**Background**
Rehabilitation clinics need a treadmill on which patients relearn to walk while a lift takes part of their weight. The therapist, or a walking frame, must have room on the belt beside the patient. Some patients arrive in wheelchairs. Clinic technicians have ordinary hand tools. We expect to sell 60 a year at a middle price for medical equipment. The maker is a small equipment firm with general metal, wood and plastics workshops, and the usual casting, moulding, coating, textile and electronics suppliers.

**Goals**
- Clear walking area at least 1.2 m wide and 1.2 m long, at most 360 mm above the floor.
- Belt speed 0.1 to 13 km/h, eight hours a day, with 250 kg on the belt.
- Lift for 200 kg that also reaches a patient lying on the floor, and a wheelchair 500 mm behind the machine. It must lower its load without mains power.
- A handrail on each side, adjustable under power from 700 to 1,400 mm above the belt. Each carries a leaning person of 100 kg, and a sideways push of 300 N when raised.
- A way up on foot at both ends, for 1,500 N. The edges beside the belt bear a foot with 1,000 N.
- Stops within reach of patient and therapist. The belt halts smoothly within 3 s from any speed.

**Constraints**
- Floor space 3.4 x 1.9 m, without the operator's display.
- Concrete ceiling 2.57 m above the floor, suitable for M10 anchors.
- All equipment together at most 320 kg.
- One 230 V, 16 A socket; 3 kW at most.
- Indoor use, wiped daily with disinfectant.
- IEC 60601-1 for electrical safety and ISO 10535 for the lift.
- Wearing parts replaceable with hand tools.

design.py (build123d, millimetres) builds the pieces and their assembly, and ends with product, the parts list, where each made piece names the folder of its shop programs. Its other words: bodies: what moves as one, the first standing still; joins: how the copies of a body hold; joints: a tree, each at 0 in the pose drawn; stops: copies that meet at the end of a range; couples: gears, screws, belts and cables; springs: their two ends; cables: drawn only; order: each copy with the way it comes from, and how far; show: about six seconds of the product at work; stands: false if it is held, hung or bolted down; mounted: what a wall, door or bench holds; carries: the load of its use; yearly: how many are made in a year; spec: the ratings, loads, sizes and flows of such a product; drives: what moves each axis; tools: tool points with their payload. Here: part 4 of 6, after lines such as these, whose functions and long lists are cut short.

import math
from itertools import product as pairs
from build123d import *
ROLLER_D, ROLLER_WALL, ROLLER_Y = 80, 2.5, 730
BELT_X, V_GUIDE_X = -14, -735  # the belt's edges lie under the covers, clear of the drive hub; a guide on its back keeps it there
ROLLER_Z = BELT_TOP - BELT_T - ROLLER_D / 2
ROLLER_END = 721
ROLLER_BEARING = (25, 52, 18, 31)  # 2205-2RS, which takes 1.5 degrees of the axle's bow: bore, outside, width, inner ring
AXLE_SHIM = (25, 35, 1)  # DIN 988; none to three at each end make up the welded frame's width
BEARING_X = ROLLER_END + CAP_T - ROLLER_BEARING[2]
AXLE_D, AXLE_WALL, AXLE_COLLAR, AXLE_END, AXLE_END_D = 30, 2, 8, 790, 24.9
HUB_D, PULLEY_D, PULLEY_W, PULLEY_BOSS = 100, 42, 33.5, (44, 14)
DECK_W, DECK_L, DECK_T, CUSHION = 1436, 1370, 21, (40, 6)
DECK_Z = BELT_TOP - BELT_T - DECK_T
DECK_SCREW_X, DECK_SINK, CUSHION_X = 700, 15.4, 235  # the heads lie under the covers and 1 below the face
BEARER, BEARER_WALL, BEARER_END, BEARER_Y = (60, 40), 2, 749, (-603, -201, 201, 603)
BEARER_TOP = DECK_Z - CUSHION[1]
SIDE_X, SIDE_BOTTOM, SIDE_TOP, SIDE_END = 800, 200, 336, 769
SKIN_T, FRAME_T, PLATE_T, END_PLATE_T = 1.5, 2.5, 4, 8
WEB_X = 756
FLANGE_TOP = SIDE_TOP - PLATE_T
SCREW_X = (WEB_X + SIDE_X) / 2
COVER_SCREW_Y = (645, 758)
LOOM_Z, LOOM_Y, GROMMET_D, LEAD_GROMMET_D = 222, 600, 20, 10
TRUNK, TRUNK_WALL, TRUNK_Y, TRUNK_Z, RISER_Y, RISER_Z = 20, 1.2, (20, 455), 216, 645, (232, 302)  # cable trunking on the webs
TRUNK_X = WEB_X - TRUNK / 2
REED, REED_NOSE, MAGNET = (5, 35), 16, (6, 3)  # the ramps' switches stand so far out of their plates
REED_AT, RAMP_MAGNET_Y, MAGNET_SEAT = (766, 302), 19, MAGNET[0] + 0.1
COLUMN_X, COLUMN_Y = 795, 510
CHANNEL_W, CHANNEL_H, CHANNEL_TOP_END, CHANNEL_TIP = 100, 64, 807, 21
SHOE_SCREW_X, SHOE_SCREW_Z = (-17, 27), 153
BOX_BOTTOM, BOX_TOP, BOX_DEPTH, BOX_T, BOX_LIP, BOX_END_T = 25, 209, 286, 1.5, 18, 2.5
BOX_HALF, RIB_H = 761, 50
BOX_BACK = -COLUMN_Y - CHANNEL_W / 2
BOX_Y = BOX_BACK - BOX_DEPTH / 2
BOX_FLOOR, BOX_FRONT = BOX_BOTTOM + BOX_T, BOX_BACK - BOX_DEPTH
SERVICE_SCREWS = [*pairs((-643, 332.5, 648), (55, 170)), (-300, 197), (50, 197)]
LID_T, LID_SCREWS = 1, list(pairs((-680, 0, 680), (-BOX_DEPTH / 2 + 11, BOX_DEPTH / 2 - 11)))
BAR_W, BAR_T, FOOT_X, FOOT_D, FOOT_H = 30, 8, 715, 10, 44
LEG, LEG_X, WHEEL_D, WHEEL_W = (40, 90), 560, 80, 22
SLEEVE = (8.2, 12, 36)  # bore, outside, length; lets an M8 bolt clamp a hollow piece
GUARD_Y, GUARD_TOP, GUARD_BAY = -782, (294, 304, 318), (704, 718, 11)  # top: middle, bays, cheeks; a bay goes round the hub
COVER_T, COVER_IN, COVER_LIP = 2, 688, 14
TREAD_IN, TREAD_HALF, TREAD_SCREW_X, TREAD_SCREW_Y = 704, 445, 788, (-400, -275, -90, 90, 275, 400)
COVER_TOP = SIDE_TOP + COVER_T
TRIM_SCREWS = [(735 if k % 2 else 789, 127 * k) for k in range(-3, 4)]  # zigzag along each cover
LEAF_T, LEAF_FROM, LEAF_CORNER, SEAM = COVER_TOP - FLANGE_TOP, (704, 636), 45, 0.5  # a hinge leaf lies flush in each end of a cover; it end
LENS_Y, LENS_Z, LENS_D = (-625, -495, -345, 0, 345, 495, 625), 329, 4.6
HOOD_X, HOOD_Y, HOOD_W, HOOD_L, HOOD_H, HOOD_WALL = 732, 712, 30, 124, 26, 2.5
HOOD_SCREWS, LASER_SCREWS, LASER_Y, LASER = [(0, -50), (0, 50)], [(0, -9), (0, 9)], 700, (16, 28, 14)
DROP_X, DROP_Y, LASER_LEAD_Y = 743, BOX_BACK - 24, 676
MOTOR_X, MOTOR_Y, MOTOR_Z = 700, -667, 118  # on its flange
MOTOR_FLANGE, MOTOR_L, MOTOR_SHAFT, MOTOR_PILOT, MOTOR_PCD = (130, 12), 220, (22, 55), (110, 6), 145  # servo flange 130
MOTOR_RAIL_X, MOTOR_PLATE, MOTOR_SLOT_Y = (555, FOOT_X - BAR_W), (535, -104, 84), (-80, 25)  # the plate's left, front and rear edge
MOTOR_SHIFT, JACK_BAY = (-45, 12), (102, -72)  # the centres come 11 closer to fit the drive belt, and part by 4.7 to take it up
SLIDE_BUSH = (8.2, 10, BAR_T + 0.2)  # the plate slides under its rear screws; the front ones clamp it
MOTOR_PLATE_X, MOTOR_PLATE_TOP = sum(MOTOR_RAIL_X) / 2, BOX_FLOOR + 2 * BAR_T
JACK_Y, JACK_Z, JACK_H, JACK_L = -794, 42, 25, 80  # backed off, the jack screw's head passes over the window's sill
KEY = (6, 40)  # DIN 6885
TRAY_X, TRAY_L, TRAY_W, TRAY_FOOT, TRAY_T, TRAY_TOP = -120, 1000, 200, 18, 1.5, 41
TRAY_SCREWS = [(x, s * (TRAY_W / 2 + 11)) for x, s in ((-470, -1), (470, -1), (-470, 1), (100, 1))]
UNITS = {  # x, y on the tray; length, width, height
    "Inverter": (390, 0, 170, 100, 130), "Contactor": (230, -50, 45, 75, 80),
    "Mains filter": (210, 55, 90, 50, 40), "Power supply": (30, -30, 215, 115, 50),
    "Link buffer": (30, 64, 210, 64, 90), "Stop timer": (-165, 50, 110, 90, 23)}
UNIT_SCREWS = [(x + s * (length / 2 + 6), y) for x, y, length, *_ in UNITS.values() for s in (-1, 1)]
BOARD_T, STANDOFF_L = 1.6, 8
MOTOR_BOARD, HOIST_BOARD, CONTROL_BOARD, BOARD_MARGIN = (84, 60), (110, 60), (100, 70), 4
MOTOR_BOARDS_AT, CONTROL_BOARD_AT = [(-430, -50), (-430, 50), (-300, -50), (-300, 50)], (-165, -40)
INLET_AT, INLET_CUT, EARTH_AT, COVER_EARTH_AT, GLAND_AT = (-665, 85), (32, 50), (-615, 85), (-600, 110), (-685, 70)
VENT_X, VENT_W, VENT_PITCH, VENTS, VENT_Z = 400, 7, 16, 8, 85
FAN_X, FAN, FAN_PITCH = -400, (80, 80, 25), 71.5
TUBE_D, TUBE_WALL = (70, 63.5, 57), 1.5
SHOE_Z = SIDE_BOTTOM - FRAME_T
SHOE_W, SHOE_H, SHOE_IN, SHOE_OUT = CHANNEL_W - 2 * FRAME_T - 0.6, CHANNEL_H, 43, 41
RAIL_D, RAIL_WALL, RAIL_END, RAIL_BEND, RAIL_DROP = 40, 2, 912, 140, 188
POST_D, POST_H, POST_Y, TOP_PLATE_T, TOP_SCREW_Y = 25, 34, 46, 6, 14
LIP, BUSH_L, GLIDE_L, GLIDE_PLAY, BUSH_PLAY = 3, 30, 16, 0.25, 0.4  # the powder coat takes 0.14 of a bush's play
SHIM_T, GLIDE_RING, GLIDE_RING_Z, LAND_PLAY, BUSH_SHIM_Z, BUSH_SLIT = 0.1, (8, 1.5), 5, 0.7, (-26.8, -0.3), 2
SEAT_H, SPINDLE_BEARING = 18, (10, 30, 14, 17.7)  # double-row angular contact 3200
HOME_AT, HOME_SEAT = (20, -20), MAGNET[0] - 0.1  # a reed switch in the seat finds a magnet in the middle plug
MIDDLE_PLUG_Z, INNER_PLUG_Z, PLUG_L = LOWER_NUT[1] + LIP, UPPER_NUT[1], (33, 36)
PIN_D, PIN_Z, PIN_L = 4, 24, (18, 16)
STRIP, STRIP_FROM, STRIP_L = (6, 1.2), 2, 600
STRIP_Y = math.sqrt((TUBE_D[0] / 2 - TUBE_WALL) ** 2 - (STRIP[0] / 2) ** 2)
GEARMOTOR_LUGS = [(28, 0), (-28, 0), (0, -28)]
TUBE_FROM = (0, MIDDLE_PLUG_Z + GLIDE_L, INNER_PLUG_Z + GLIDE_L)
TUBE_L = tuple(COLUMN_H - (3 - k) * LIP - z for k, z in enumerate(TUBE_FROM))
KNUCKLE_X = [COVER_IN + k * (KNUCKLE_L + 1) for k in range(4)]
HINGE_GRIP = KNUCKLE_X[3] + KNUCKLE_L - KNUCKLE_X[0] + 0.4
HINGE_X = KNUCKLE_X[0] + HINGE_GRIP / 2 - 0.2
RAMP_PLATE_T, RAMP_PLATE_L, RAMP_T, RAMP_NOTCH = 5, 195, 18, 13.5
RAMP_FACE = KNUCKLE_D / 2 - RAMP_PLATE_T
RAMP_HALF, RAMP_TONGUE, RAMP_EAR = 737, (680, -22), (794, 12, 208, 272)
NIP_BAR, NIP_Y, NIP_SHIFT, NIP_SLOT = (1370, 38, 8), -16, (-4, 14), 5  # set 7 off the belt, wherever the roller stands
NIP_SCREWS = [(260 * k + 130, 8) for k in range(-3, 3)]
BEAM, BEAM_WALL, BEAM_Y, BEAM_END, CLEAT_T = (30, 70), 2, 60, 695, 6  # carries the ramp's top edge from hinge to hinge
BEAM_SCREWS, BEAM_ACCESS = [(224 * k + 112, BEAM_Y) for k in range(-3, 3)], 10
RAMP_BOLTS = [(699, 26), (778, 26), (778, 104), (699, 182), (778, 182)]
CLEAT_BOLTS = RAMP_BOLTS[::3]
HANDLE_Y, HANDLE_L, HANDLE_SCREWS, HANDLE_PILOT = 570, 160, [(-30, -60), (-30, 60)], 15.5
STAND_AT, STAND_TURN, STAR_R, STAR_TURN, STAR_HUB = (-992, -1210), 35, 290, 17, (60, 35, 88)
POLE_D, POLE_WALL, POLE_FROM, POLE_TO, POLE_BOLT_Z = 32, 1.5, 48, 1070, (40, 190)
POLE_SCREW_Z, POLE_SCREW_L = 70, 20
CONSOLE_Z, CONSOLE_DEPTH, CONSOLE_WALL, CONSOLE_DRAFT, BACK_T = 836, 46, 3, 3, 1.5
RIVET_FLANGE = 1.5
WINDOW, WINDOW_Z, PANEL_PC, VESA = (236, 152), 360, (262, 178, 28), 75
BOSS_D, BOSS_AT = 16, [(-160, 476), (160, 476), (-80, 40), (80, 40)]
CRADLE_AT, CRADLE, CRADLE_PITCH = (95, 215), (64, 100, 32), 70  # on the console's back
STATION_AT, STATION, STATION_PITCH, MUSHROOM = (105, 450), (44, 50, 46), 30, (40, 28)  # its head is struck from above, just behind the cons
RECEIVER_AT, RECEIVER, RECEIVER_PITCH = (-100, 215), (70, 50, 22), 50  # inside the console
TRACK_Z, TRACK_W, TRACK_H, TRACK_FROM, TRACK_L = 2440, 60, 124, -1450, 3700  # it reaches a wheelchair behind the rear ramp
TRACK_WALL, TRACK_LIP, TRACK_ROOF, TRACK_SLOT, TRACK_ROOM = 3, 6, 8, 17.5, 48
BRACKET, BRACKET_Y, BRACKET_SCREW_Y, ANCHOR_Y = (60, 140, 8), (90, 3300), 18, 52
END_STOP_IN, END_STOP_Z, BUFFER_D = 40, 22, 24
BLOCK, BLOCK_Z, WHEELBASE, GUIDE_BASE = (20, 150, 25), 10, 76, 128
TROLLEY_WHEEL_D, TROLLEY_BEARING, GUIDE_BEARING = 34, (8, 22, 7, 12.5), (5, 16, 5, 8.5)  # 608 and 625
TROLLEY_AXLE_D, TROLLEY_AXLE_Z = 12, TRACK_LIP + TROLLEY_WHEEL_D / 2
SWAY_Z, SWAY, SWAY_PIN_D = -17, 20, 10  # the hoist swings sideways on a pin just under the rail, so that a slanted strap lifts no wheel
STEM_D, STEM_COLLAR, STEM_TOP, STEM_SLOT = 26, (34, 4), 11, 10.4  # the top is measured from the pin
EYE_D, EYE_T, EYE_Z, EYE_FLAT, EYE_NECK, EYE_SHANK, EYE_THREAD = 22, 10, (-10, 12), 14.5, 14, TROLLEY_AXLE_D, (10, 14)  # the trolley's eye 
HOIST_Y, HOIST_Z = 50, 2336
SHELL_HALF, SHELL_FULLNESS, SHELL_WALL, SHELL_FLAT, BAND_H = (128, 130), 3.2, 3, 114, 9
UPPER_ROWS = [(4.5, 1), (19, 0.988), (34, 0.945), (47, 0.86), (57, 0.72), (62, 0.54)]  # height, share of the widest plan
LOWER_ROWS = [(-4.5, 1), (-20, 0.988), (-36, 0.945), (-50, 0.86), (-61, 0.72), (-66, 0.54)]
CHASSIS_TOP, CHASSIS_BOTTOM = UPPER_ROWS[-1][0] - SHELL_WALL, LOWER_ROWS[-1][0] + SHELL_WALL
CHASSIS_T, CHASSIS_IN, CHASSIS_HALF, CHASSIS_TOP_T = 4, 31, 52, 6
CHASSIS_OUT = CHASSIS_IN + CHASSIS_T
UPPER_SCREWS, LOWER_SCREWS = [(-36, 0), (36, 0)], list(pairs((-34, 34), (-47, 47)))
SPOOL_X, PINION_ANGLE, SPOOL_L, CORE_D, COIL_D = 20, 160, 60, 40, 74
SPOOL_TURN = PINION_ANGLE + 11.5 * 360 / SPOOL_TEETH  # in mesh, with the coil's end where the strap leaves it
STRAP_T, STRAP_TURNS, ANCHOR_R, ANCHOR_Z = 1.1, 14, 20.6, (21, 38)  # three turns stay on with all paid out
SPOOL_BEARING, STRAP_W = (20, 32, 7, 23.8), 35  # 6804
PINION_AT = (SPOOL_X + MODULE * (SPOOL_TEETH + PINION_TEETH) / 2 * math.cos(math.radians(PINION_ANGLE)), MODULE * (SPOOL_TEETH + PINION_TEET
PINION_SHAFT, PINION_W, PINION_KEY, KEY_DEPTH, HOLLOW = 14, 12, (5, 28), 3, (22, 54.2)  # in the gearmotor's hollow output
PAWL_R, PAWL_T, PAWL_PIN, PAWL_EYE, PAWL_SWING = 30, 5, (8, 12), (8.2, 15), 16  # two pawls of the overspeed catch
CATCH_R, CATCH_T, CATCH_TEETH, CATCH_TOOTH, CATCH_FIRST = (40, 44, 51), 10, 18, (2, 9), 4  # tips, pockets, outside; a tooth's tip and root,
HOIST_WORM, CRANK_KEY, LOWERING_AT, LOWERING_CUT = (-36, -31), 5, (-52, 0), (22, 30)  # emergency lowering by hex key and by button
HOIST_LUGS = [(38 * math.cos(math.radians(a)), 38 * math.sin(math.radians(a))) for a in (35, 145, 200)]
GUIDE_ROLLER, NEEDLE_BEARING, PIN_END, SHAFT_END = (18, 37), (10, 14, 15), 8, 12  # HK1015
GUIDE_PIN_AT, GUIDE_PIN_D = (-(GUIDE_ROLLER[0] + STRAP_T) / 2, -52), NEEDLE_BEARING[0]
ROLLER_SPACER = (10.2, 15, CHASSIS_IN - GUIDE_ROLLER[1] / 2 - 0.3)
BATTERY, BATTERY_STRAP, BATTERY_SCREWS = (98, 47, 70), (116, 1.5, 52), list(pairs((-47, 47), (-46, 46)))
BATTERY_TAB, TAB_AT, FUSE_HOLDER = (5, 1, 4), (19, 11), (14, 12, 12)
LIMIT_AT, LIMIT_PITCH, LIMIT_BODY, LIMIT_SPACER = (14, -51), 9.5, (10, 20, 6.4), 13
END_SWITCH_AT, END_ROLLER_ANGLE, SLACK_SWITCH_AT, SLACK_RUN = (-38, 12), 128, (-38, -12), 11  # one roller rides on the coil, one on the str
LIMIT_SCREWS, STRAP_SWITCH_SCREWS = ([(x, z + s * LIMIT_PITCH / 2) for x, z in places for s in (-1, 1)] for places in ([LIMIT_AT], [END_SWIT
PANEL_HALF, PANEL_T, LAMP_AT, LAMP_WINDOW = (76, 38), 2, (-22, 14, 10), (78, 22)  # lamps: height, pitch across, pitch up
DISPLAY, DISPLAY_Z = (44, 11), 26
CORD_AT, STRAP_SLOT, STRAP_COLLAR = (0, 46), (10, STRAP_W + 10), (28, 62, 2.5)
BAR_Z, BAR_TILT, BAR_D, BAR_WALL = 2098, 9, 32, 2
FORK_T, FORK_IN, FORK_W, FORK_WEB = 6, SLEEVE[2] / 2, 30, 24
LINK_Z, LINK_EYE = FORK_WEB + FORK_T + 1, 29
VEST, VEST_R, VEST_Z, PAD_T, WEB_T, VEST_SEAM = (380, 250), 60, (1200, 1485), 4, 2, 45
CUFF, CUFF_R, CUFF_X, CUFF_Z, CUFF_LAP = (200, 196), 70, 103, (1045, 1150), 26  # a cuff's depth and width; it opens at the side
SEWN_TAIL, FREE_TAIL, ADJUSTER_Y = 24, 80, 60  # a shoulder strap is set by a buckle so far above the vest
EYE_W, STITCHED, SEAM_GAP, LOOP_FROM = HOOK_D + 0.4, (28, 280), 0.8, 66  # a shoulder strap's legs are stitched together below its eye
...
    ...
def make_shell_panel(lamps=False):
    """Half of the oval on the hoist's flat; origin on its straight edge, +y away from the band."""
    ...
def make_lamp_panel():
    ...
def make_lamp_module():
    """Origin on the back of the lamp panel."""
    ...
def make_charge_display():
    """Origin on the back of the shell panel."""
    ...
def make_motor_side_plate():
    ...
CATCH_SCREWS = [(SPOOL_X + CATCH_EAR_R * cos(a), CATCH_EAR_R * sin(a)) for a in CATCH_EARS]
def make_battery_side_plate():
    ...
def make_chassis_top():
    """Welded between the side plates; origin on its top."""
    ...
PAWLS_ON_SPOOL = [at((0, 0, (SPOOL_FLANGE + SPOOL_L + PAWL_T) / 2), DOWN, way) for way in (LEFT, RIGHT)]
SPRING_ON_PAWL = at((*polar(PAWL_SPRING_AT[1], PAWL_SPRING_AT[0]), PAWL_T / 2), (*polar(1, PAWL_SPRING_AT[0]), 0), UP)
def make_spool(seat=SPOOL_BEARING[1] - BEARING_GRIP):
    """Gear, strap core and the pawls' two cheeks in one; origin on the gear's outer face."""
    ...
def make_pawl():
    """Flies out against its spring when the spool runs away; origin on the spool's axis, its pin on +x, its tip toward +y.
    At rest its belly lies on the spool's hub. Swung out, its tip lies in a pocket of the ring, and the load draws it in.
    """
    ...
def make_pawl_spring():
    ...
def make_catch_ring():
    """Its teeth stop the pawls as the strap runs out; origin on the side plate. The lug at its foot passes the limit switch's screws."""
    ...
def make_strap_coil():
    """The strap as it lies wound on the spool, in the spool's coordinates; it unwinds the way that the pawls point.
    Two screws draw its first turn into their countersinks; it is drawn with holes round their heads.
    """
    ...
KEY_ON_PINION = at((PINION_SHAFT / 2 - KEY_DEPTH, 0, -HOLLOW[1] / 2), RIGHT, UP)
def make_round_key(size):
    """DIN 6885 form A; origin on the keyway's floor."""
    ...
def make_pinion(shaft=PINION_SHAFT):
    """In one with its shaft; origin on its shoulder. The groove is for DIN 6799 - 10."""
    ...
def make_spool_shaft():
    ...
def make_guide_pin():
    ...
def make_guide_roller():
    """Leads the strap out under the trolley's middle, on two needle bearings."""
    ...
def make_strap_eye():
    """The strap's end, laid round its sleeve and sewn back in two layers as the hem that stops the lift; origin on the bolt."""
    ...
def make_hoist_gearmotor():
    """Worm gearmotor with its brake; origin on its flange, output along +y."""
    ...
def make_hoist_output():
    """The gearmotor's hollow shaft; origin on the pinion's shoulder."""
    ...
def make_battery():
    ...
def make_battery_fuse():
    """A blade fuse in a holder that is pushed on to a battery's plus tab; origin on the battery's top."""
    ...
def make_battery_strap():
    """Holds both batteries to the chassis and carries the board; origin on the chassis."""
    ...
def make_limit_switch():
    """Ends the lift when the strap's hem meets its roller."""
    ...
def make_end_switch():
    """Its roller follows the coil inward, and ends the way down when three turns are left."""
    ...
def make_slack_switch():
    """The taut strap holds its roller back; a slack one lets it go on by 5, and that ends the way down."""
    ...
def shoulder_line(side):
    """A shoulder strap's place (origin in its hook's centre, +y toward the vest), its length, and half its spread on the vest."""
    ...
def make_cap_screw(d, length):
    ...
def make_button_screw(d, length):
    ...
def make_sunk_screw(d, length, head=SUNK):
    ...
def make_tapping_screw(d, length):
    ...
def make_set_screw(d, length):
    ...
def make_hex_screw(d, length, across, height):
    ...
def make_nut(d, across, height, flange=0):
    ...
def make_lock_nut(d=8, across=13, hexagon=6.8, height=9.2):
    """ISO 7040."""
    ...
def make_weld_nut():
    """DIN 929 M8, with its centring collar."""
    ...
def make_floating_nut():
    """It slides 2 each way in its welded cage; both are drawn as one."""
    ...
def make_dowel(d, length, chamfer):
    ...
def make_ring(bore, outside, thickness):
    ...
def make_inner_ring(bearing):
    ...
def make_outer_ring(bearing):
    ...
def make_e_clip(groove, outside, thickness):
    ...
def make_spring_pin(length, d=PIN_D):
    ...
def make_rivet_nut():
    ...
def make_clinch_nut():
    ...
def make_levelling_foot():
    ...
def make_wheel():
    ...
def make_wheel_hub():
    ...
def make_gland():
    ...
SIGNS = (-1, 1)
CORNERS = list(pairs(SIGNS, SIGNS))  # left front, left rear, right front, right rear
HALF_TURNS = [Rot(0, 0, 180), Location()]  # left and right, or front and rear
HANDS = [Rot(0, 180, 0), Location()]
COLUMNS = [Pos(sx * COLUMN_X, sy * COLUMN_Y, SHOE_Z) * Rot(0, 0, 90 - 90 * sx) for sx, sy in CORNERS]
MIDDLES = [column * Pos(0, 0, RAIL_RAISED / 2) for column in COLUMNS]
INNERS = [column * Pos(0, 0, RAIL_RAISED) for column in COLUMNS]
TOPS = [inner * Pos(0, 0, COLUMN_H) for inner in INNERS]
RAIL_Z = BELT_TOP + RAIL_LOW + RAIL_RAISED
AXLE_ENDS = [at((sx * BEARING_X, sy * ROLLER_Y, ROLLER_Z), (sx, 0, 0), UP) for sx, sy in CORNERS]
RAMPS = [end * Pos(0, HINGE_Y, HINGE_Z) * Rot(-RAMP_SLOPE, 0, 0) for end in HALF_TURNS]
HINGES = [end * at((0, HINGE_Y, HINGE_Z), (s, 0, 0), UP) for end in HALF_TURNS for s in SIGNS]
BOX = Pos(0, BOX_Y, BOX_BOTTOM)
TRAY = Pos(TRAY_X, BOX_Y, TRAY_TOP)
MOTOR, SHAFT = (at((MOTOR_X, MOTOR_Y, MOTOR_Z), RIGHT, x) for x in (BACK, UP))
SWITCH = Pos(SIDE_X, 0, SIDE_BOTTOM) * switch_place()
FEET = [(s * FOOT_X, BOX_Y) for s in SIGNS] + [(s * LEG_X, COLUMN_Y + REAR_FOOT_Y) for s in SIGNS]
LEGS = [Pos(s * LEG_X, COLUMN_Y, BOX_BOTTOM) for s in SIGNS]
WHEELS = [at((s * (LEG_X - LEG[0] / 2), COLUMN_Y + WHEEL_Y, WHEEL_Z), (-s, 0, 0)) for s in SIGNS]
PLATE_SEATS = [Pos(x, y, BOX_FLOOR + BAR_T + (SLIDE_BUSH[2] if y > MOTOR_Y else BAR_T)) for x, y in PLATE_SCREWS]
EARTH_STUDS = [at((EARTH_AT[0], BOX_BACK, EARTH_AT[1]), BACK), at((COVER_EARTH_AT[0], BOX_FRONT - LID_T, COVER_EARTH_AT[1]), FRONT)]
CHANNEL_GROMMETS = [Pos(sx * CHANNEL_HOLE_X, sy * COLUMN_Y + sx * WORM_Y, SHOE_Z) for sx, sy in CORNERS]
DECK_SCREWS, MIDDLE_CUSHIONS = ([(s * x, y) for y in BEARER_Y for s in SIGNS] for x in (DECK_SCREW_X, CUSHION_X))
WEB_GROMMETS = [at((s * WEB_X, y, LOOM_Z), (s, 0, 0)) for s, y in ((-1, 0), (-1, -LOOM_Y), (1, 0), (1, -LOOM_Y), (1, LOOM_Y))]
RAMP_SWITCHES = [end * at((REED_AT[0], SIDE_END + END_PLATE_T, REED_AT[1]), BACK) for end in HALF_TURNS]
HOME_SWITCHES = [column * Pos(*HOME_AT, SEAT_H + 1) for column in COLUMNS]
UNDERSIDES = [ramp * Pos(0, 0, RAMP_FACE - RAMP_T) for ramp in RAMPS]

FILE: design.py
HOODS, LASERS = ([Pos(HOOD_X, s * y, COVER_TOP) for s in SIGNS] for y in (HOOD_Y, LASER_Y))

LEAVES = [end * Pos(0, 0, FLANGE_TOP + LEAF_T / 2) * hand for end in HALF_TURNS for hand in HANDS]  # right front, left front, left rear, right rear
STAND = Pos(*STAND_AT, 0) * Rot(0, 0, STAND_TURN)
CONSOLE = STAND * at((0, POLE_D / 2 + RIVET_FLANGE, CONSOLE_Z), FRONT)
TRACK = Pos(0, TRACK_FROM, TRACK_Z)
TROLLEY = Pos(0, HOIST_Y, TRACK_Z)
TROLLEY_WHEELS = [TROLLEY * at((sx * TROLLEY_SEAT_X, sy * WHEELBASE / 2, TROLLEY_AXLE_Z), (sx, 0, 0), UP) for sx, sy in CORNERS]
TROLLEY_GUIDES = [TROLLEY * Pos(0, s * GUIDE_BASE / 2, 0.5) for s in SIGNS]
SWAY_PIN = TROLLEY * at((0, 0, SWAY_Z), BACK)
HOIST = Pos(0, HOIST_Y, HOIST_Z)
SPOOL = HOIST * at((SPOOL_X, -SPOOL_L / 2, 0), BACK, (cos(SPOOL_TURN), 0, sin(SPOOL_TURN)))
PINION = HOIST * at((PINION_AT[0], -CHASSIS_IN, PINION_AT[1]), BACK, (-cos(PINION_ANGLE), 0, -sin(PINION_ANGLE)))
PAWLS = [SPOOL * pawl for pawl in PAWLS_ON_SPOOL]
BATTERIES = [HOIST * Pos(0, CHASSIS_OUT + BATTERY[1] / 2, 0) * side * Pos(BATTERY[0] / 2, 0, 0) for side in HALF_TURNS]
LEVER_SWITCHES = [HOIST * at((x, CHASSIS_IN - LIMIT_SPACER, z), FRONT) for x, z in (LIMIT_AT, END_SWITCH_AT, SLACK_SWITCH_AT)]
MOTOR_BOARDS = [TRAY * Pos(x, y, STANDOFF_L - TRAY_T) for x, y in MOTOR_BOARDS_AT]
HOIST_CONTROLLER = HOIST * at((0, CHASSIS_OUT + BATTERY[1] + STANDOFF_L, 0), BACK)
CONTROLLER = TRAY * Pos(*CONTROL_BOARD_AT, STANDOFF_L - TRAY_T)
BOARD_POSTS = [board * Pos(*p) for boards, size in (([CONTROLLER], CONTROL_BOARD), (MOTOR_BOARDS, MOTOR_BOARD), ([HOIST_CONTROLLER], HOIST_BOARD)) for board in boards for p in board_holes(size)]
GUIDE = HOIST * at((GUIDE_PIN_AT[0], 0, GUIDE_PIN_AT[1]), BACK)
PIVOT = Pos(0, HOIST_Y, BAR_Z)
CROSS_BOLT_Z = (LINK_Z + LINK_EYE, 0)
SWIVEL = PIVOT * Pos(0, 0, FORK_WEB + FORK_T)
HARNESS = Pos(0, HOIST_Y, 0)
CUFFS = [HARNESS * Pos(s * CUFF_X, 0, sum(CUFF_Z) / 2) * Rot(0, 0, 90 * s) for s in SIGNS]
ADJUSTERS = [place * at((leg * half, length - ADJUSTER_Y, 0), (leg, 0, 0), BACK) for place, length, half in map(shoulder_line, SIGNS) for leg in SIGNS]


def loop_place(side, leg, splay):
    """On the front or rear face of a shoulder strap, turned outward by splay."""
    return shoulder_line(side)[0] * at((leg * (SEAM_GAP / 2 + WEB_T), LOOP_FROM, 0), (0, 0, -leg), BACK) * Rot(0, -side * leg * splay, 0)


def copies(places, piece):
    return [place * piece for place in places]


if __name__ == "__main__":
    tapping, m3x6, nyloc = make_tapping_screw(4.2, 9.5), make_button_screw(3, 6), make_lock_nut()
    clip10, magnet, reed, reed_nut, washer10 = make_e_clip(10, 20, 1.2), make_dowel(*MAGNET, 0.2), make_reed_switch(), make_nut(REED[0], 8, 2.5), make_ring(10.5, 20, 2)
    clip6, clip8 = make_e_clip(6, 12, 0.7), make_e_clip(8, 16, 1)
    knuckle, cap, washer8 = make_knuckle(), make_roller_cap(), make_ring(8.4, 16, 1.6)
    assembly = Compound(children=[
        *copies([Pos(0, s * COLUMN_Y, SIDE_BOTTOM) for s in SIGNS], make_cross_channel()),  # Cross channel
        *copies([side * Pos(WEB_X, 0, SIDE_BOTTOM) for side in HALF_TURNS], make_side_member()),  # Side member
        *copies([side * at((*p, FLANGE_TOP - FRAME_T), DOWN) for side in HALF_TURNS for p in CLINCH_AT], make_clinch_nut()),  # Clinch nut
        *copies([side * at((SCREW_X, y, FLANGE_TOP - FRAME_T), DOWN) for side in HALF_TURNS for y in BEARER_Y], make_floating_nut()),  # Floating nut
        HALF_TURNS[0] * Pos(SIDE_X, 0, SIDE_BOTTOM) * make_side_skin(),  # Side skin-1
        Pos(SIDE_X, 0, SIDE_BOTTOM) * make_switch_skin(),  # Switch skin-1
        *copies([end * Pos(-SCREW_X, SIDE_END, 0) for end in HALF_TURNS], make_end_plate()),  # End plate
        *copies([end * Pos(SCREW_X, SIDE_END, 0) for end in HALF_TURNS], make_switch_plate()),  # Switch plate
        *copies([end * Pos(s * SCREW_X, SIDE_END, FLANGE_TOP) for end in HALF_TURNS for s in SIGNS], make_end_lug()),  # End lug
        *copies([column * Pos(0, 0, FLANGE_TOP - SHOE_Z) for column in COLUMNS], make_pocket_plate()),  # Pocket plate
        BOX * make_motor_box(),  # Motor box-1
        *copies([at((x, 0, 0), RIGHT) for x in (-BOX_HALF - BOX_END_T, BOX_HALF)], make_box_end()),  # Box end
        *copies([at((x, BOX_Y, BOX_FLOOR), RIGHT) for x in (-FOOT_X - BAR_W / 2 - FRAME_T, FOOT_X + BAR_W / 2)], make_foot_rib()),  # Foot rib
        *copies([Pos(x, BOX_Y, BOX_FLOOR) for x in (-FOOT_X, *MOTOR_RAIL_X, FOOT_X)], make_base_rail()),  # Base rail
        Pos(MOTOR_PLATE_X, JACK_Y, BOX_FLOOR) * make_jack_bar(),  # Jack bar-1
        *copies([leg * Pos(0, 0, BAR_T) for leg in LEGS], make_leg()),  # Leg
        *copies(LEGS, make_foot_plate()),  # Foot plate
        *copies([Pos(*p, 0) for p in FEET], make_levelling_foot()),  # Levelling foot
        *copies([at((*p, BOX_BOTTOM), DOWN) for p in FEET], make_nut(FOOT_D, 16, 5)),  # Foot nut
        *copies(WHEELS, make_wheel()),  # Transport wheel
        *copies(WHEELS, make_wheel_hub()),  # Wheel hub
        *copies([wheel * Pos(0, 0, WHEEL_W + 2) for wheel in WHEELS], make_cap_screw(8, 80)),  # Wheel bolt
        *copies([wheel * at((0, 0, -LEG[0]), DOWN) for wheel in WHEELS], nyloc),  # Wheel nut
        *copies([wheel * at((0, 0, -BEARER_WALL), DOWN) for wheel in WHEELS] + [PIVOT * at((0, -FORK_IN, z), BACK) for z in CROSS_BOLT_Z], make_ring(*SLEEVE)),  # Sleeve

        Pos(MOTOR_PLATE_X, MOTOR_Y, BOX_FLOOR + BAR_T) * make_motor_plate(),  # Motor plate-1
        MOTOR * make_motor_stand(),  # Motor stand-1
        MOTOR * make_belt_motor(),  # Belt motor-1
        SHAFT * make_belt_motor_shaft(),  # Belt motor shaft-1
        SHAFT * KEY_ON_SHAFT * make_key(KEY),  # Motor key-1
        SHAFT * Pos(0, 0, ROLLER_END - MOTOR_X) * make_motor_pulley(),  # Motor pulley-1
        SHAFT * at((MOTOR_SHAFT[0] / 2 + 2.5 + 6, 0, ROLLER_END - MOTOR_X - PULLEY_BOSS[1] / 2 - 1), RIGHT) * make_set_screw(5, 6),  # Pulley screw-1
        *copies([MOTOR * at((*p, -MOTOR_FLANGE[1]), DOWN) for p in FLANGE_SCREWS], make_cap_screw(8, 20)),  # Motor screw
        *copies([Pos(*p, BOX_FLOOR + BAR_T) for p in PLATE_SCREWS[2:]], make_ring(*SLIDE_BUSH)),  # Slide bush
        *copies(PLATE_SEATS, washer8),  # Plate washer
        *copies([seat * Pos(0, 0, 1.6) for seat in PLATE_SEATS], make_hex_screw(8, 20, 13, 5.3)),  # Plate screw
        at((MOTOR_PLATE_X, MOTOR_Y + JACK_BAY[1] - JACK_L, JACK_Z), FRONT) * make_hex_screw(8, JACK_L, 13, 5.3),  # Jack screw-1
        at((MOTOR_PLATE_X, JACK_Y - BAR_T / 2, JACK_Z), FRONT) * make_nut(8, 13, 6.8),  # Jack nut-1
        Pos(ROLLER_END + PULLEY_W / 2, -ROLLER_Y, ROLLER_Z) * make_drive_belt(),  # Drive belt-1
        Pos(BELT_X, 0, ROLLER_Z) * make_running_belt(),  # Running belt-1
        *copies([at((-ROLLER_END, s * ROLLER_Y, ROLLER_Z), RIGHT) for s in SIGNS], make_roller_tube()),  # Roller tube
        *copies([at((AXLE_COLLAR - BEARING_X, s * ROLLER_Y, ROLLER_Z), RIGHT) for s in SIGNS], make_axle_tube()),  # Axle tube
        *copies([AXLE_ENDS[k] * Pos(0, 0, ROLLER_END - BEARING_X) for k in (0, 1, 3)], cap),  # Roller cap
        AXLE_ENDS[2] * Pos(0, 0, ROLLER_END - BEARING_X) * make_drive_hub(),  # Drive hub-1
        *copies(AXLE_ENDS, make_journal()),  # Journal
        *copies(AXLE_ENDS, make_inner_ring(ROLLER_BEARING)),  # Roller bearing inner
        *copies(AXLE_ENDS, make_outer_ring(ROLLER_BEARING)),  # Roller bearing outer
        *copies([end * Pos(0, 0, ROLLER_BEARING[2]) for end in AXLE_ENDS], make_axle_spacer()),  # Axle spacer
        *copies([end * Pos(0, 0, WEB_X - BEARING_X - AXLE_SHIM[2] - 0.4) for end in AXLE_ENDS], make_ring(*AXLE_SHIM)),  # Axle shim
        *copies([at((sx * SCREW_X, sy * (SIDE_END + END_PLATE_T), ROLLER_Z), (0, sy, 0)) for sx, sy in CORNERS], washer10),  # Take-up washer
        *copies([at((sx * SCREW_X, sy * (SIDE_END + END_PLATE_T + 2), ROLLER_Z), (0, sy, 0)) for sx, sy in CORNERS], make_hex_screw(10, 70, 16, 6.4)),  # Take-up bolt

        *copies([Pos(0, y, BEARER_TOP) for y in BEARER_Y], make_bearer()),  # Bearer
        *copies([Pos(0, y, BEARER_TOP) * side * Pos(BEARER_END, 0, 0) for y in BEARER_Y for side in HALF_TURNS], make_hanger()),  # Hanger
        *copies([Pos(s * SCREW_X, y, SIDE_TOP) for y in BEARER_Y for s in SIGNS], make_sunk_screw(6, 12)),  # Hanger screw
        *copies([Pos(*p, BEARER_TOP) for p in DECK_SCREWS] + [CONSOLE * at((0, y, RIVET_FLANGE), DOWN) for y in POLE_BOLT_Z], make_rivet_nut()),  # Rivet nut
        *copies([Pos(*p, BEARER_TOP) for p in DECK_SCREWS + MIDDLE_CUSHIONS], make_cushion()),  # Cushion
        Pos(0, 0, DECK_Z) * make_deck_board(),  # Deck board-1
        *copies([Pos(*p, DECK_Z + DECK_T - (DECK_SINK - SUNK * 6) / 2) for p in DECK_SCREWS], make_sunk_screw(6, 40)),  # Deck screw

        TRAY * make_tray(),  # Tray-1
        *copies([TRAY * Pos(*p, BOX_FLOOR + TRAY_T - TRAY_TOP) for p in TRAY_SCREWS], tapping),  # Tray screw
        TRAY * Pos(*UNITS["Inverter"][:2]) * make_unit("Inverter", fins=9),  # Inverter-1
        TRAY * Pos(*UNITS["Contactor"][:2]) * make_unit("Contactor"),  # Contactor-1
        TRAY * Pos(*UNITS["Mains filter"][:2]) * make_unit("Mains filter"),  # Mains filter-1
        TRAY * Pos(*UNITS["Power supply"][:2]) * make_unit("Power supply"),  # Power supply-1
        TRAY * Pos(*UNITS["Link buffer"][:2]) * make_unit("Link buffer"),  # Link buffer-1
        TRAY * Pos(*UNITS["Stop timer"][:2]) * make_unit("Stop timer"),  # Stop timer-1
        *copies([TRAY * Pos(*p, 2) for p in UNIT_SCREWS], tapping),  # Unit screw
        CONTROLLER * make_control_board(),  # Control board-1
        *copies(MOTOR_BOARDS, make_motor_board()),  # Motor board
        HOIST_CONTROLLER * make_hoist_board(),  # Hoist board-1
        *copies([post * Pos(0, 0, -STANDOFF_L) for post in BOARD_POSTS], make_ring(3, 4.2, STANDOFF_L)),  # Standoff
        *copies([post * Pos(0, 0, BOARD_T) for post in BOARD_POSTS], m3x6),  # Board screw
        at((INLET_AT[0], BOX_BACK, INLET_AT[1]), BACK) * make_mains_inlet(),  # Mains inlet-1
        *copies(EARTH_STUDS, make_button_screw(5, 16)),  # Earth stud
        *copies([stud * at((0, 0, -sheet - z), DOWN) for stud, sheet in zip(EARTH_STUDS, (BOX_T, LID_T)) for z in (0, 4.7)], make_nut(5, 8, 4.7)),  # Earth nut
        at((FAN_X, BOX_BACK - BOX_T, VENT_Z), FRONT) * make_fan(),  # Fan-1
        *copies([at((FAN_X + sx * FAN_PITCH / 2, BOX_BACK, VENT_Z + sz * FAN_PITCH / 2), BACK) for sx, sz in CORNERS], make_button_screw(4, 10)),  # Fan screw
        at((GLAND_AT[0], BOX_FRONT, GLAND_AT[1]), FRONT) * make_gland(),  # Gland-1
        at((GLAND_AT[0], BOX_FRONT + BOX_T, GLAND_AT[1]), BACK) * make_nut(12, 18, 6),  # Gland nut-1
        Pos(0, BOX_FRONT, 0) * make_service_cover(),  # Service cover-1
        *copies([at((x, BOX_FRONT - LID_T, z), FRONT) for x, z in SERVICE_SCREWS], tapping),  # Service screw
        SWITCH * make_mains_switch(),  # Mains switch-1
        *copies([at((s * SIDE_X, 0, LOOM_Z), (s, 0, 0)) for s in SIGNS], make_stop_button()),  # Stop button
        *copies(CHANNEL_GROMMETS + WEB_GROMMETS, make_grommet(GROMMET_D, 14, FRAME_T)),  # Grommet
        *copies([at((sx * TRUNK_X, sy * TRUNK_Y[0], TRUNK_Z), (0, sy, 0)) for sx, sy in CORNERS], make_trunking(TRUNK_Y[1] - TRUNK_Y[0])),  # Trunking
        *copies([Pos(TRUNK_X, s * RISER_Y, RISER_Z[0]) for s in SIGNS], make_trunking(RISER_Z[1] - RISER_Z[0])),  # Riser
        *copies([place * Pos(0, 0, REED_NOSE) for place in RAMP_SWITCHES], reed),  # Ramp switch
        *copies(RAMP_SWITCHES, reed_nut),  # Ramp switch nut
        Pos(0, 0, BOX_TOP) * make_box_lid(),  # Box lid-1
        Pos(0, GUARD_Y, BOX_TOP + LID_T) * make_belt_guard(),  # Belt guard-1
        *copies([Pos(x, BOX_Y + y, BOX_TOP + LID_T) for x, y in LID_SCREWS], tapping),  # Lid screw

        *copies(COLUMNS, make_shoe()),  # Shoe
        *copies([column * at((SHOE_OUT, 0, 0), RIGHT) for column in COLUMNS], make_shoe_end()),  # Shoe end
        *copies([column * at((x, s * CHANNEL_W / 2, SHOE_SCREW_Z - SHOE_Z), (0, s, 0)) for column in COLUMNS for s in SIGNS for x in SHOE_SCREW_X], make_button_screw(8, 16)),  # Shoe screw
        *copies([column * at((x, s * (SHOE_W / 2 - PLATE_T), SHOE_SCREW_Z - SHOE_Z), (0, -s, 0)) for column in COLUMNS for s in SIGNS for x in SHOE_SCREW_X], make_weld_nut()),  # Shoe nut
        *copies(COLUMNS, make_outer_tube()),  # Outer tube
        *copies([column * Pos(0, 0, TUBE_L[0]) for column in COLUMNS], make_outer_bush()),  # Outer bush
        *copies([column * Pos(0, 0, TUBE_L[0] + BUSH_SHIM_Z[0]) for column in COLUMNS], make_bush_shim(0)),  # Outer bush shim
        *copies(COLUMNS, make_bearing_seat()),  # Bearing seat
        *copies([column * Pos(0, STRIP_Y, STRIP_FROM) for column in COLUMNS], make_key_strip()),  # Key strip
        *copies(COLUMNS, make_inner_ring(SPINDLE_BEARING)),  # Spindle bearing inner
        *copies(COLUMNS, make_outer_ring(SPINDLE_BEARING)),  # Spindle bearing outer
        *copies([column * Pos(0, 0, -1.05) for column in COLUMNS], clip8),  # Spindle clip
        *copies(HOME_SWITCHES, reed),  # Home switch
        *copies([column * at((*HOME_AT, -PLATE_T), DOWN) for column in COLUMNS], reed_nut),  # Home switch nut
        *copies([middle * Pos(*HOME_AT, MIDDLE_PLUG_Z) for middle in MIDDLES], magnet),  # Home magnet
        *copies(COLUMNS, make_column_gearmotor()),  # Column gearmotor
        *copies(COLUMNS, make_column_output()),  # Column output
        *copies([column * at((*p, -PLATE_T - 5), DOWN) for column in COLUMNS for p in GEARMOTOR_LUGS], make_cap_screw(4, 20)),  # Gearmotor screw
        *copies(COLUMNS, make_spindle()),  # Spindle
        *copies(MIDDLES, make_lower_nut()),  # Lower nut
        *copies(MIDDLES, make_hollow_spindle()),  # Hollow spindle
        *copies(INNERS, make_upper_nut()),  # Upper nut
        *copies([middle * Pos(0, 0, MIDDLE_PLUG_Z) for middle in MIDDLES], make_middle_plug()),  # Middle plug
        *copies([middle * Pos(0, 0, MIDDLE_PLUG_Z + GLIDE_RING_Z) for middle in MIDDLES], make_glide_shim(1)),  # Middle ring shim
        *copies([middle * Pos(0, 0, MIDDLE_PLUG_Z + GLIDE_RING_Z) for middle in MIDDLES], make_glide_ring(1)),  # Middle glide ring
        *copies([middle * Pos(0, 0, TUBE_FROM[1]) for middle in MIDDLES], make_middle_tube()),  # Middle tube
        *copies([middle * at((TUBE_D[1] / 2 - 0.2, 0, MIDDLE_PLUG_Z + PIN_Z), RIGHT) for middle in MIDDLES], make_spring_pin(PIN_L[0])),  # Middle pin
        *copies([middle * Pos(0, 0, TUBE_FROM[1] + TUBE_L[1]) for middle in MIDDLES], make_middle_bush()),  # Middle bush
        *copies([middle * Pos(0, 0, TUBE_FROM[1] + TUBE_L[1] + BUSH_SHIM_Z[0]) for middle in MIDDLES], make_bush_shim(1)),  # Middle bush shim
        *copies([inner * Pos(0, 0, INNER_PLUG_Z) for inner in INNERS], make_inner_plug()),  # Inner plug
        *copies([inner * Pos(0, 0, INNER_PLUG_Z + GLIDE_RING_Z) for inner in INNERS], make_glide_shim(2)),  # Inner ring shim
        *copies([inner * Pos(0, 0, INNER_PLUG_Z + GLIDE_RING_Z) for inner in INNERS], make_glide_ring(2)),  # Inner glide ring
        *copies([inner * Pos(0, 0, TUBE_FROM[2]) for inner in INNERS], make_inner_tube()),  # Inner tube
        *copies([inner * at((TUBE_D[2] / 2, 0, INNER_PLUG_Z + PIN_Z), RIGHT) for inner in INNERS], make_spring_pin(PIN_L[1])),  # Inner pin
        *copies([top * Pos(0, 0, -LIP) for top in TOPS], make_top_plug()),  # Top plug
        *copies(TOPS, make_top_plate()),  # Top plate
        *copies([top * Pos(0, s * TOP_SCREW_Y, TOP_PLATE_T) for top in TOPS for s in SIGNS], make_button_screw(8, 16)),  # Top screw
        *copies([top * Pos(0, s * POST_Y, TOP_PLATE_T) for top in TOPS for s in SIGNS], make_rail_post()),  # Rail post
        *copies([top * at((0, s * POST_Y, 0), DOWN) for top in TOPS for s in SIGNS], make_button_screw(8, 20)),  # Post screw
        *copies([Pos(s * COLUMN_X, 0, RAIL_Z) for s in SIGNS], make_handrail()),  # Handrail
        *copies([Pos(sx * COLUMN_X, sy * RAIL_END, RAIL_Z - RAIL_DROP) for sx, sy in CORNERS], make_rail_cap()),  # Rail cap

        *copies([side * Pos(0, 0, FLANGE_TOP) for side in HALF_TURNS], make_tread_plate()),  # Tread plate
        *copies([side * Pos(TREAD_SCREW_X, y, SIDE_TOP) for side in HALF_TURNS for y in TREAD_SCREW_Y], make_sunk_screw(6, 12)),  # Tread screw
        HALF_TURNS[0] * Pos(SIDE_X, 0, SIDE_TOP) * make_side_cover(),  # Side cover-1
        Pos(SIDE_X, 0, SIDE_TOP) * make_sensor_cover(),  # Sensor cover-1
        *copies([side * Pos(*p, COVER_TOP) for side in HALF_TURNS for p in TRIM_SCREWS], make_button_screw(4, 6)),  # Trim screw
        *copies([Pos(sx * SCREW_X, sy * y, COVER_TOP) for sx, sy in CORNERS for y in COVER_SCREW_Y], make_button_screw(6, 16)),  # Cover screw
        *copies([side * Pos(COVER_IN, 0, LENS_Z) for side in HALF_TURNS], make_step_sensor()),  # Step sensor
        *copies(LASERS, make_laser_sensor()),  # Laser sensor
        *copies([Pos(HOOD_X, s * LASER_LEAD_Y, FLANGE_TOP) for s in SIGNS], make_grommet(LEAD_GROMMET_D, 5, LEAF_T)),  # Lead grommet
        *copies([laser * at((*p, -LEAF_T), DOWN) for laser in LASERS for p in LASER_SCREWS], make_button_screw(3, 10)),  # Laser screw
        *copies(HOODS, make_sensor_hood()),  # Sensor hood
        *copies([hood * at((*p, -LEAF_T), DOWN) for hood in HOODS for p in HOOD_SCREWS], make_tapping_screw(2.9, 13)),  # Hood screw

        LEAVES[0] * make_front_sensor_leaf(),  # Front sensor leaf-1
        LEAVES[1] * make_front_hinge_leaf(),  # Front hinge leaf-1
        LEAVES[2] * make_hinge_leaf(),  # Hinge leaf-1
        LEAVES[3] * make_sensor_leaf(),  # Sensor leaf-1
        *copies([hinge * Pos(0, 0, x) for hinge in HINGES for x in KNUCKLE_X[1::2]], knuckle),  # Leaf knuckle
        *copies([hinge * Pos(0, 0, x) for hinge in HINGES for x in KNUCKLE_X[0::2]], knuckle),  # Ramp knuckle
        *copies([hinge * Pos(0, 0, HINGE_X) for hinge in HINGES], make_hinge_pin()),  # Hinge pin
        *copies([hinge * at((0, 0, HINGE_X + s * (HINGE_GRIP / 2 + 0.05)), (0, 0, s), LEFT) for hinge in HINGES for s in SIGNS], clip6),  # Hinge clip
        *copies(RAMPS, make_ramp()),  # Ramp
        *copies(UNDERSIDES, make_nip_bar()),  # Nip bar
        *copies([under * at((*p, -NIP_BAR[2]), DOWN) for under in UNDERSIDES for p in NIP_SCREWS], make_tapping_screw(4.2, 22)),  # Nip screw
        *copies([under * Pos(0, BEAM_Y, 0) for under in UNDERSIDES], make_ramp_beam()),  # Ramp beam
        *copies([under * Pos(0, 0, -CLEAT_T / 2) * hand for under in UNDERSIDES for hand in HANDS], make_beam_cleat()),  # Beam cleat
        *copies([under * at((*p, -BEAM_WALL), DOWN) for under in UNDERSIDES for p in BEAM_SCREWS], make_tapping_screw(4.2, 16)),  # Beam screw
        *copies([under * Pos(REED_AT[0], RAMP_MAGNET_Y, 0) for under in UNDERSIDES], magnet),  # Ramp magnet
        *copies([ramp * Pos(0, 0, RAMP_FACE + RAMP_PLATE_T / 2) * hand for ramp in RAMPS for hand in HANDS], make_ramp_plate()),  # Ramp plate
        *copies([ramp * Pos(s * x, y, RAMP_FACE + RAMP_PLATE_T) for ramp in RAMPS for s in SIGNS for x, y in RAMP_BOLTS], make_button_screw(6, 35)),  # Ramp bolt
        *copies([under * at((s * x, y, -CLEAT_T * ((x, y) in CLEAT_BOLTS)), DOWN) for under in UNDERSIDES for s in SIGNS for x, y in RAMP_BOLTS], make_nut(6, 10, 6, flange=14)),  # Ramp nut
        *copies([ramp * Pos(0, HANDLE_Y, RAMP_FACE - RAMP_T) * side * Pos(RAMP_HALF, 0, 0) for ramp in RAMPS for side in HALF_TURNS], make_ramp_handle()),  # Ramp handle
        *copies([ramp * at((s * (RAMP_HALF + x), HANDLE_Y + y, RAMP_FACE - RAMP_T - 10), DOWN) for ramp in RAMPS for s in SIGNS for x, y in HANDLE_SCREWS], make_sunk_screw(4, 25, 2)),  # Handle screw

        STAND * Rot(0, 0, STAR_TURN) * make_star_base(),  # Star base-1
        STAND * Pos(0, 0, POLE_FROM) * make_pole(),  # Pole-1
        STAND * Rot(0, 0, STAR_TURN) * at((-POLE_D / 2 - POLE_SCREW_L, 0, POLE_SCREW_Z), LEFT) * make_set_screw(6, POLE_SCREW_L),  # Pole screw-1
        CONSOLE * make_console_back(),  # Console back-1
        *copies([CONSOLE * at((0, y, -BACK_T), DOWN) for y in POLE_BOLT_Z], make_button_screw(6, 12)),  # Pole bolt
        CONSOLE * Pos(*CRADLE_AT, -BACK_T) * make_cradle(),  # Charging cradle-1
        *copies([CONSOLE * Pos(*CRADLE_AT) * Pos(0, s * CRADLE_PITCH / 2) for s in SIGNS], make_button_screw(4, 6)),  # Cradle screw
        CONSOLE * Pos(*STATION_AT, -BACK_T) * make_stop_station(),  # Stop station-1
        *copies([CONSOLE * Pos(*STATION_AT) * Pos(0, s * STATION_PITCH / 2) for s in SIGNS], make_button_screw(4, 6)),  # Station screw
        CONSOLE * Pos(*RECEIVER_AT) * make_stop_receiver(),  # Stop receiver-1
        *copies([CONSOLE * Pos(*RECEIVER_AT) * at((s * RECEIVER_PITCH / 2, 0, -BACK_T), DOWN) for s in SIGNS], make_button_screw(4, 6)),  # Receiver screw
        CONSOLE * Pos(0, WINDOW_Z, 0) * make_panel_computer(),  # Panel computer-1
        CONSOLE * Pos(0, WINDOW_Z, PANEL_FRONT) * make_screen(),  # Screen-1
        *copies([CONSOLE * at((sx * VESA / 2, WINDOW_Z + sy * VESA / 2, -BACK_T), DOWN) for sx, sy in CORNERS], make_button_screw(4, 10)),  # Computer screw
        CONSOLE * make_console_shell(),  # Console shell-1
        *copies([CONSOLE * Pos(*p) for p in BOSS_AT], make_console_boss()),  # Console boss
        *copies([CONSOLE * at((*p, -BACK_T), DOWN) for p in BOSS_AT], make_tapping_screw(4.2, 13)),  # Console screw

        TRACK * make_ceiling_rail(),  # Ceiling rail-1
        *copies([TRACK * Pos(0, y, TRACK_H) for y in BRACKET_Y], make_ceiling_bracket()),  # Ceiling bracket
        *copies([TRACK * Pos(0, y, TRACK_H + BRACKET[2]) for y in TRACK_SCREW_Y], make_sunk_screw(8, 20)),  # Bracket screw
        *copies([TRACK * at((TRACK_WALL + 0.5 - TRACK_W / 2, y, END_STOP_Z), RIGHT) for y in END_STOP_Y], make_ring(SLEEVE[1], BUFFER_D, TRACK_W - 2 * TRACK_WALL - 1)),  # End buffer
        *copies([TRACK * at((TRACK_WALL - TRACK_W / 2, y, END_STOP_Z), RIGHT) for y in END_STOP_Y], make_ring(*SLEEVE[:2], TRACK_W - 2 * TRACK_WALL)),  # Buffer sleeve
        *copies([TRACK * at((TRACK_W / 2, y, END_STOP_Z), RIGHT) for y in END_STOP_Y], make_button_screw(8, 70)),  # Buffer bolt
        *copies([TRACK * at((-TRACK_W / 2, y, END_STOP_Z), LEFT) for y in END_STOP_Y], nyloc),  # Buffer nut
        TROLLEY * Pos(0, 0, BLOCK_Z) * make_trolley_block(),  # Trolley block-1
        *copies([TROLLEY * at((0, s * WHEELBASE / 2, TROLLEY_AXLE_Z), RIGHT) for s in SIGNS], make_trolley_axle()),  # Trolley axle
        *copies(TROLLEY_WHEELS, make_trolley_wheel()),  # Trolley wheel
        *copies(TROLLEY_WHEELS, make_inner_ring(TROLLEY_BEARING)),  # Trolley bearing inner
        *copies(TROLLEY_WHEELS, make_outer_ring(TROLLEY_BEARING)),  # Trolley bearing outer
        *copies([wheel * Pos(0, 0, TROLLEY_BEARING[2] + 0.05) * Rot(0, 0, 180) for wheel in TROLLEY_WHEELS], clip6),  # Trolley clip
        *copies(TROLLEY_GUIDES, make_inner_ring(GUIDE_BEARING)),  # Guide bearing inner
        *copies(TROLLEY_GUIDES, make_outer_ring(GUIDE_BEARING)),  # Guide bearing outer
        *copies([guide * Pos(0, 0, GUIDE_BEARING[2]) for guide in TROLLEY_GUIDES], make_ring(5.2, 8, BLOCK_Z - GUIDE_BEARING[2] - 0.5)),  # Guide spacer
        *copies([guide * Rot(180, 0, 0) for guide in TROLLEY_GUIDES], make_cap_screw(5, 20)),  # Guide screw
        HOIST * Pos(0, 0, CHASSIS_TOP) * make_stem(),  # Stem-1
        TROLLEY * Pos(0, 0, SWAY_Z) * make_trolley_eye(),  # Trolley eye-1
        TROLLEY * Pos(0, 0, BLOCK_Z + BLOCK[2]) * make_lock_nut(EYE_THREAD[0], 16, 8.4, 11.4),  # Eye nut-1
        SWAY_PIN * make_sway_pin(),  # Sway pin-1
        *copies([SWAY_PIN * at((0, 0, s * (STEM_D / 2 + 0.15)), (0, 0, s)) for s in SIGNS], clip8),  # Sway clip

        HOIST * Pos(0, 0, CHASSIS_TOP) * make_chassis_top(),  # Chassis top-1
        HOIST * make_motor_side_plate(),  # Motor side plate-1
        HOIST * make_battery_side_plate(),  # Battery side plate-1
        HOIST * at((SPOOL_X, CHASSIS_IN, 0), FRONT) * make_catch_ring(),  # Catch ring-1
        *copies([HOIST * at((x, CHASSIS_OUT, z), BACK) for x, z in CATCH_SCREWS], make_sunk_screw(5, 12)),  # Catch screw
        SPOOL * make_spool(),  # Spool-1
        SPOOL * make_strap_coil(),  # Strap coil-1
        *copies(PAWLS, make_pawl()),  # Pawl
        *copies([pawl * Pos(PAWL_R, 0, (PAWL_T - PAWL_PIN[1]) / 2) for pawl in PAWLS], make_dowel(*PAWL_PIN, 0.4)),  # Pawl pin
        *copies([pawl * SPRING_ON_PAWL for pawl in PAWLS], make_pawl_spring()),  # Pawl spring
        *copies([SPOOL * at((0, -ANCHOR_R, z), FRONT) for z in ANCHOR_Z], make_sunk_screw(4, 8)),  # Anchor screw
        *copies([SPOOL * Pos(0, 0, z) for z in (0, SPOOL_L - SPOOL_BEARING[2])], make_inner_ring(SPOOL_BEARING)),  # Spool bearing inner
        *copies([SPOOL * Pos(0, 0, z) for z in (0, SPOOL_L - SPOOL_BEARING[2])], make_outer_ring(SPOOL_BEARING)),  # Spool bearing outer
        *copies([SPOOL * Pos(0, 0, z) for z in (-0.9, SPOOL_L + 0.1)], make_ring(20.1, 23.5, 0.8)),  # Spool shim
        SPOOL * Pos(0, 0, SPOOL_BEARING[2]) * make_ring(20.1, 23.5, SPOOL_L - 2 * SPOOL_BEARING[2]),  # Spool spacer-1
        HOIST * at((SPOOL_X, -CHASSIS_IN, 0), BACK) * make_spool_shaft(),  # Spool shaft-1
        HOIST * at((SPOOL_X, -CHASSIS_OUT - 0.15, 0), FRONT, DOWN) * clip10,  # Shaft clip-1
        GUIDE * Pos(0, 0, -CHASSIS_IN) * make_guide_pin(),  # Guide pin-1
        GUIDE * Pos(0, 0, -GUIDE_ROLLER[1] / 2) * make_guide_roller(),  # Guide roller-1
        *copies([GUIDE * at((0, 0, s * GUIDE_ROLLER[1] / 2), (0, 0, -s)) for s in SIGNS], make_ring(NEEDLE_BEARING[0] + 0.04, *NEEDLE_BEARING[1:])),  # Needle bearing
        *copies([GUIDE * at((0, 0, s * CHASSIS_IN), (0, 0, -s)) for s in SIGNS], make_ring(*ROLLER_SPACER)),  # Roller spacer
        HOIST * at((GUIDE_PIN_AT[0], -CHASSIS_OUT - 0.15, GUIDE_PIN_AT[1]), FRONT, UP) * clip6,  # Pin clip-1
        HOIST * Pos(PINION_AT[0], -CHASSIS_OUT, PINION_AT[1]) * make_hoist_gearmotor(),  # Hoist gearmotor-1
        PINION * make_hoist_output(),  # Hoist output-1
        PINION * KEY_ON_PINION * make_round_key(PINION_KEY),  # Pinion key-1
        PINION * make_pinion(),  # Pinion-1
        PINION * at((0, 0, -HOLLOW[1] - 0.15), DOWN) * clip10,  # Pinion clip-1
        *copies([HOIST * at((PINION_AT[0] + x, -CHASSIS_OUT - 6, PINION_AT[1] + z), FRONT) for x, z in HOIST_LUGS], make_cap_screw(4, 10)),  # Hoist motor screw
        LEVER_SWITCHES[0] * make_limit_switch(),  # Limit switch-1
        LEVER_SWITCHES[1] * make_end_switch(),  # End switch-1
        LEVER_SWITCHES[2] * make_slack_switch(),  # Slack switch-1
        *copies([HOIST * at((x, CHASSIS_IN - CATCH_T, z), FRONT) for x, z in LIMIT_SCREWS], make_ring(2.7, 5, LIMIT_SPACER - CATCH_T)),  # Limit spacer
        *copies([HOIST * at((x, CHASSIS_IN, z), FRONT) for x, z in STRAP_SWITCH_SCREWS], make_ring(2.7, 5, LIMIT_SPACER)),  # Switch spacer
        *copies([HOIST * at((x, CHASSIS_OUT, z), BACK) for x, z in LIMIT_SCREWS], make_cap_screw(2.5, 20)),  # Switch screw
        *copies([HOIST * at((x, CHASSIS_OUT, z), BACK) for x, z in STRAP_SWITCH_SCREWS], make_sunk_screw(2.5, 20)),  # Strap switch screw
        *copies(BATTERIES, make_battery()),  # Battery
        *copies([battery * Pos(TAB_AT[0], -TAB_AT[1], BATTERY[2] / 2) for battery in BATTERIES], make_battery_fuse()),  # Battery fuse
        HOIST * Pos(0, CHASSIS_OUT, 0) * make_battery_strap(),  # Battery strap-1
        *copies([HOIST * at((x, CHASSIS_OUT + BATTERY_STRAP[1], z), BACK) for x, z in BATTERY_SCREWS], make_button_screw(4, 6)),  # Battery screw
        HOIST * make_upper_shell(),  # Upper shell-1
        HOIST * make_band(),  # Band-1
        HOIST * make_lower_shell(),  # Lower shell-1
        HOIST * at((*LOWERING_AT, LOWER_ROWS[-1][0]), DOWN) * make_lowering_button(),  # Lowering button-1
        HOIST * Pos(*CORD_AT, LOWER_ROWS[-1][0]) * make_cord_bush(),  # Cord bush-1
        *copies([HOIST * Pos(*p, UPPER_ROWS[-1][0]) for p in UPPER_SCREWS] + [HOIST * at((*p, LOWER_ROWS[-1][0]), DOWN) for p in LOWER_SCREWS], make_button_screw(4, 8)),  # Shell screw
        HOIST * at((SHELL_FLAT, 0, BAND_H / 2), RIGHT, BACK) * make_shell_panel(),  # Shell panel-1
        HOIST * at((SHELL_FLAT, 0, DISPLAY_Z), RIGHT) * make_charge_display(),  # Charge display-1
        HOIST * at((SHELL_FLAT, 0, -BAND_H / 2), RIGHT, FRONT) * make_lamp_panel(),  # Lamp panel-1
        HOIST * at((SHELL_FLAT, 0, LAMP_AT[0]), RIGHT) * make_lamp_module(),  # Lamp module-1

        PIVOT * Pos(0, 0, CROSS_BOLT_Z[0]) * make_strap_eye(),  # Strap eye-1
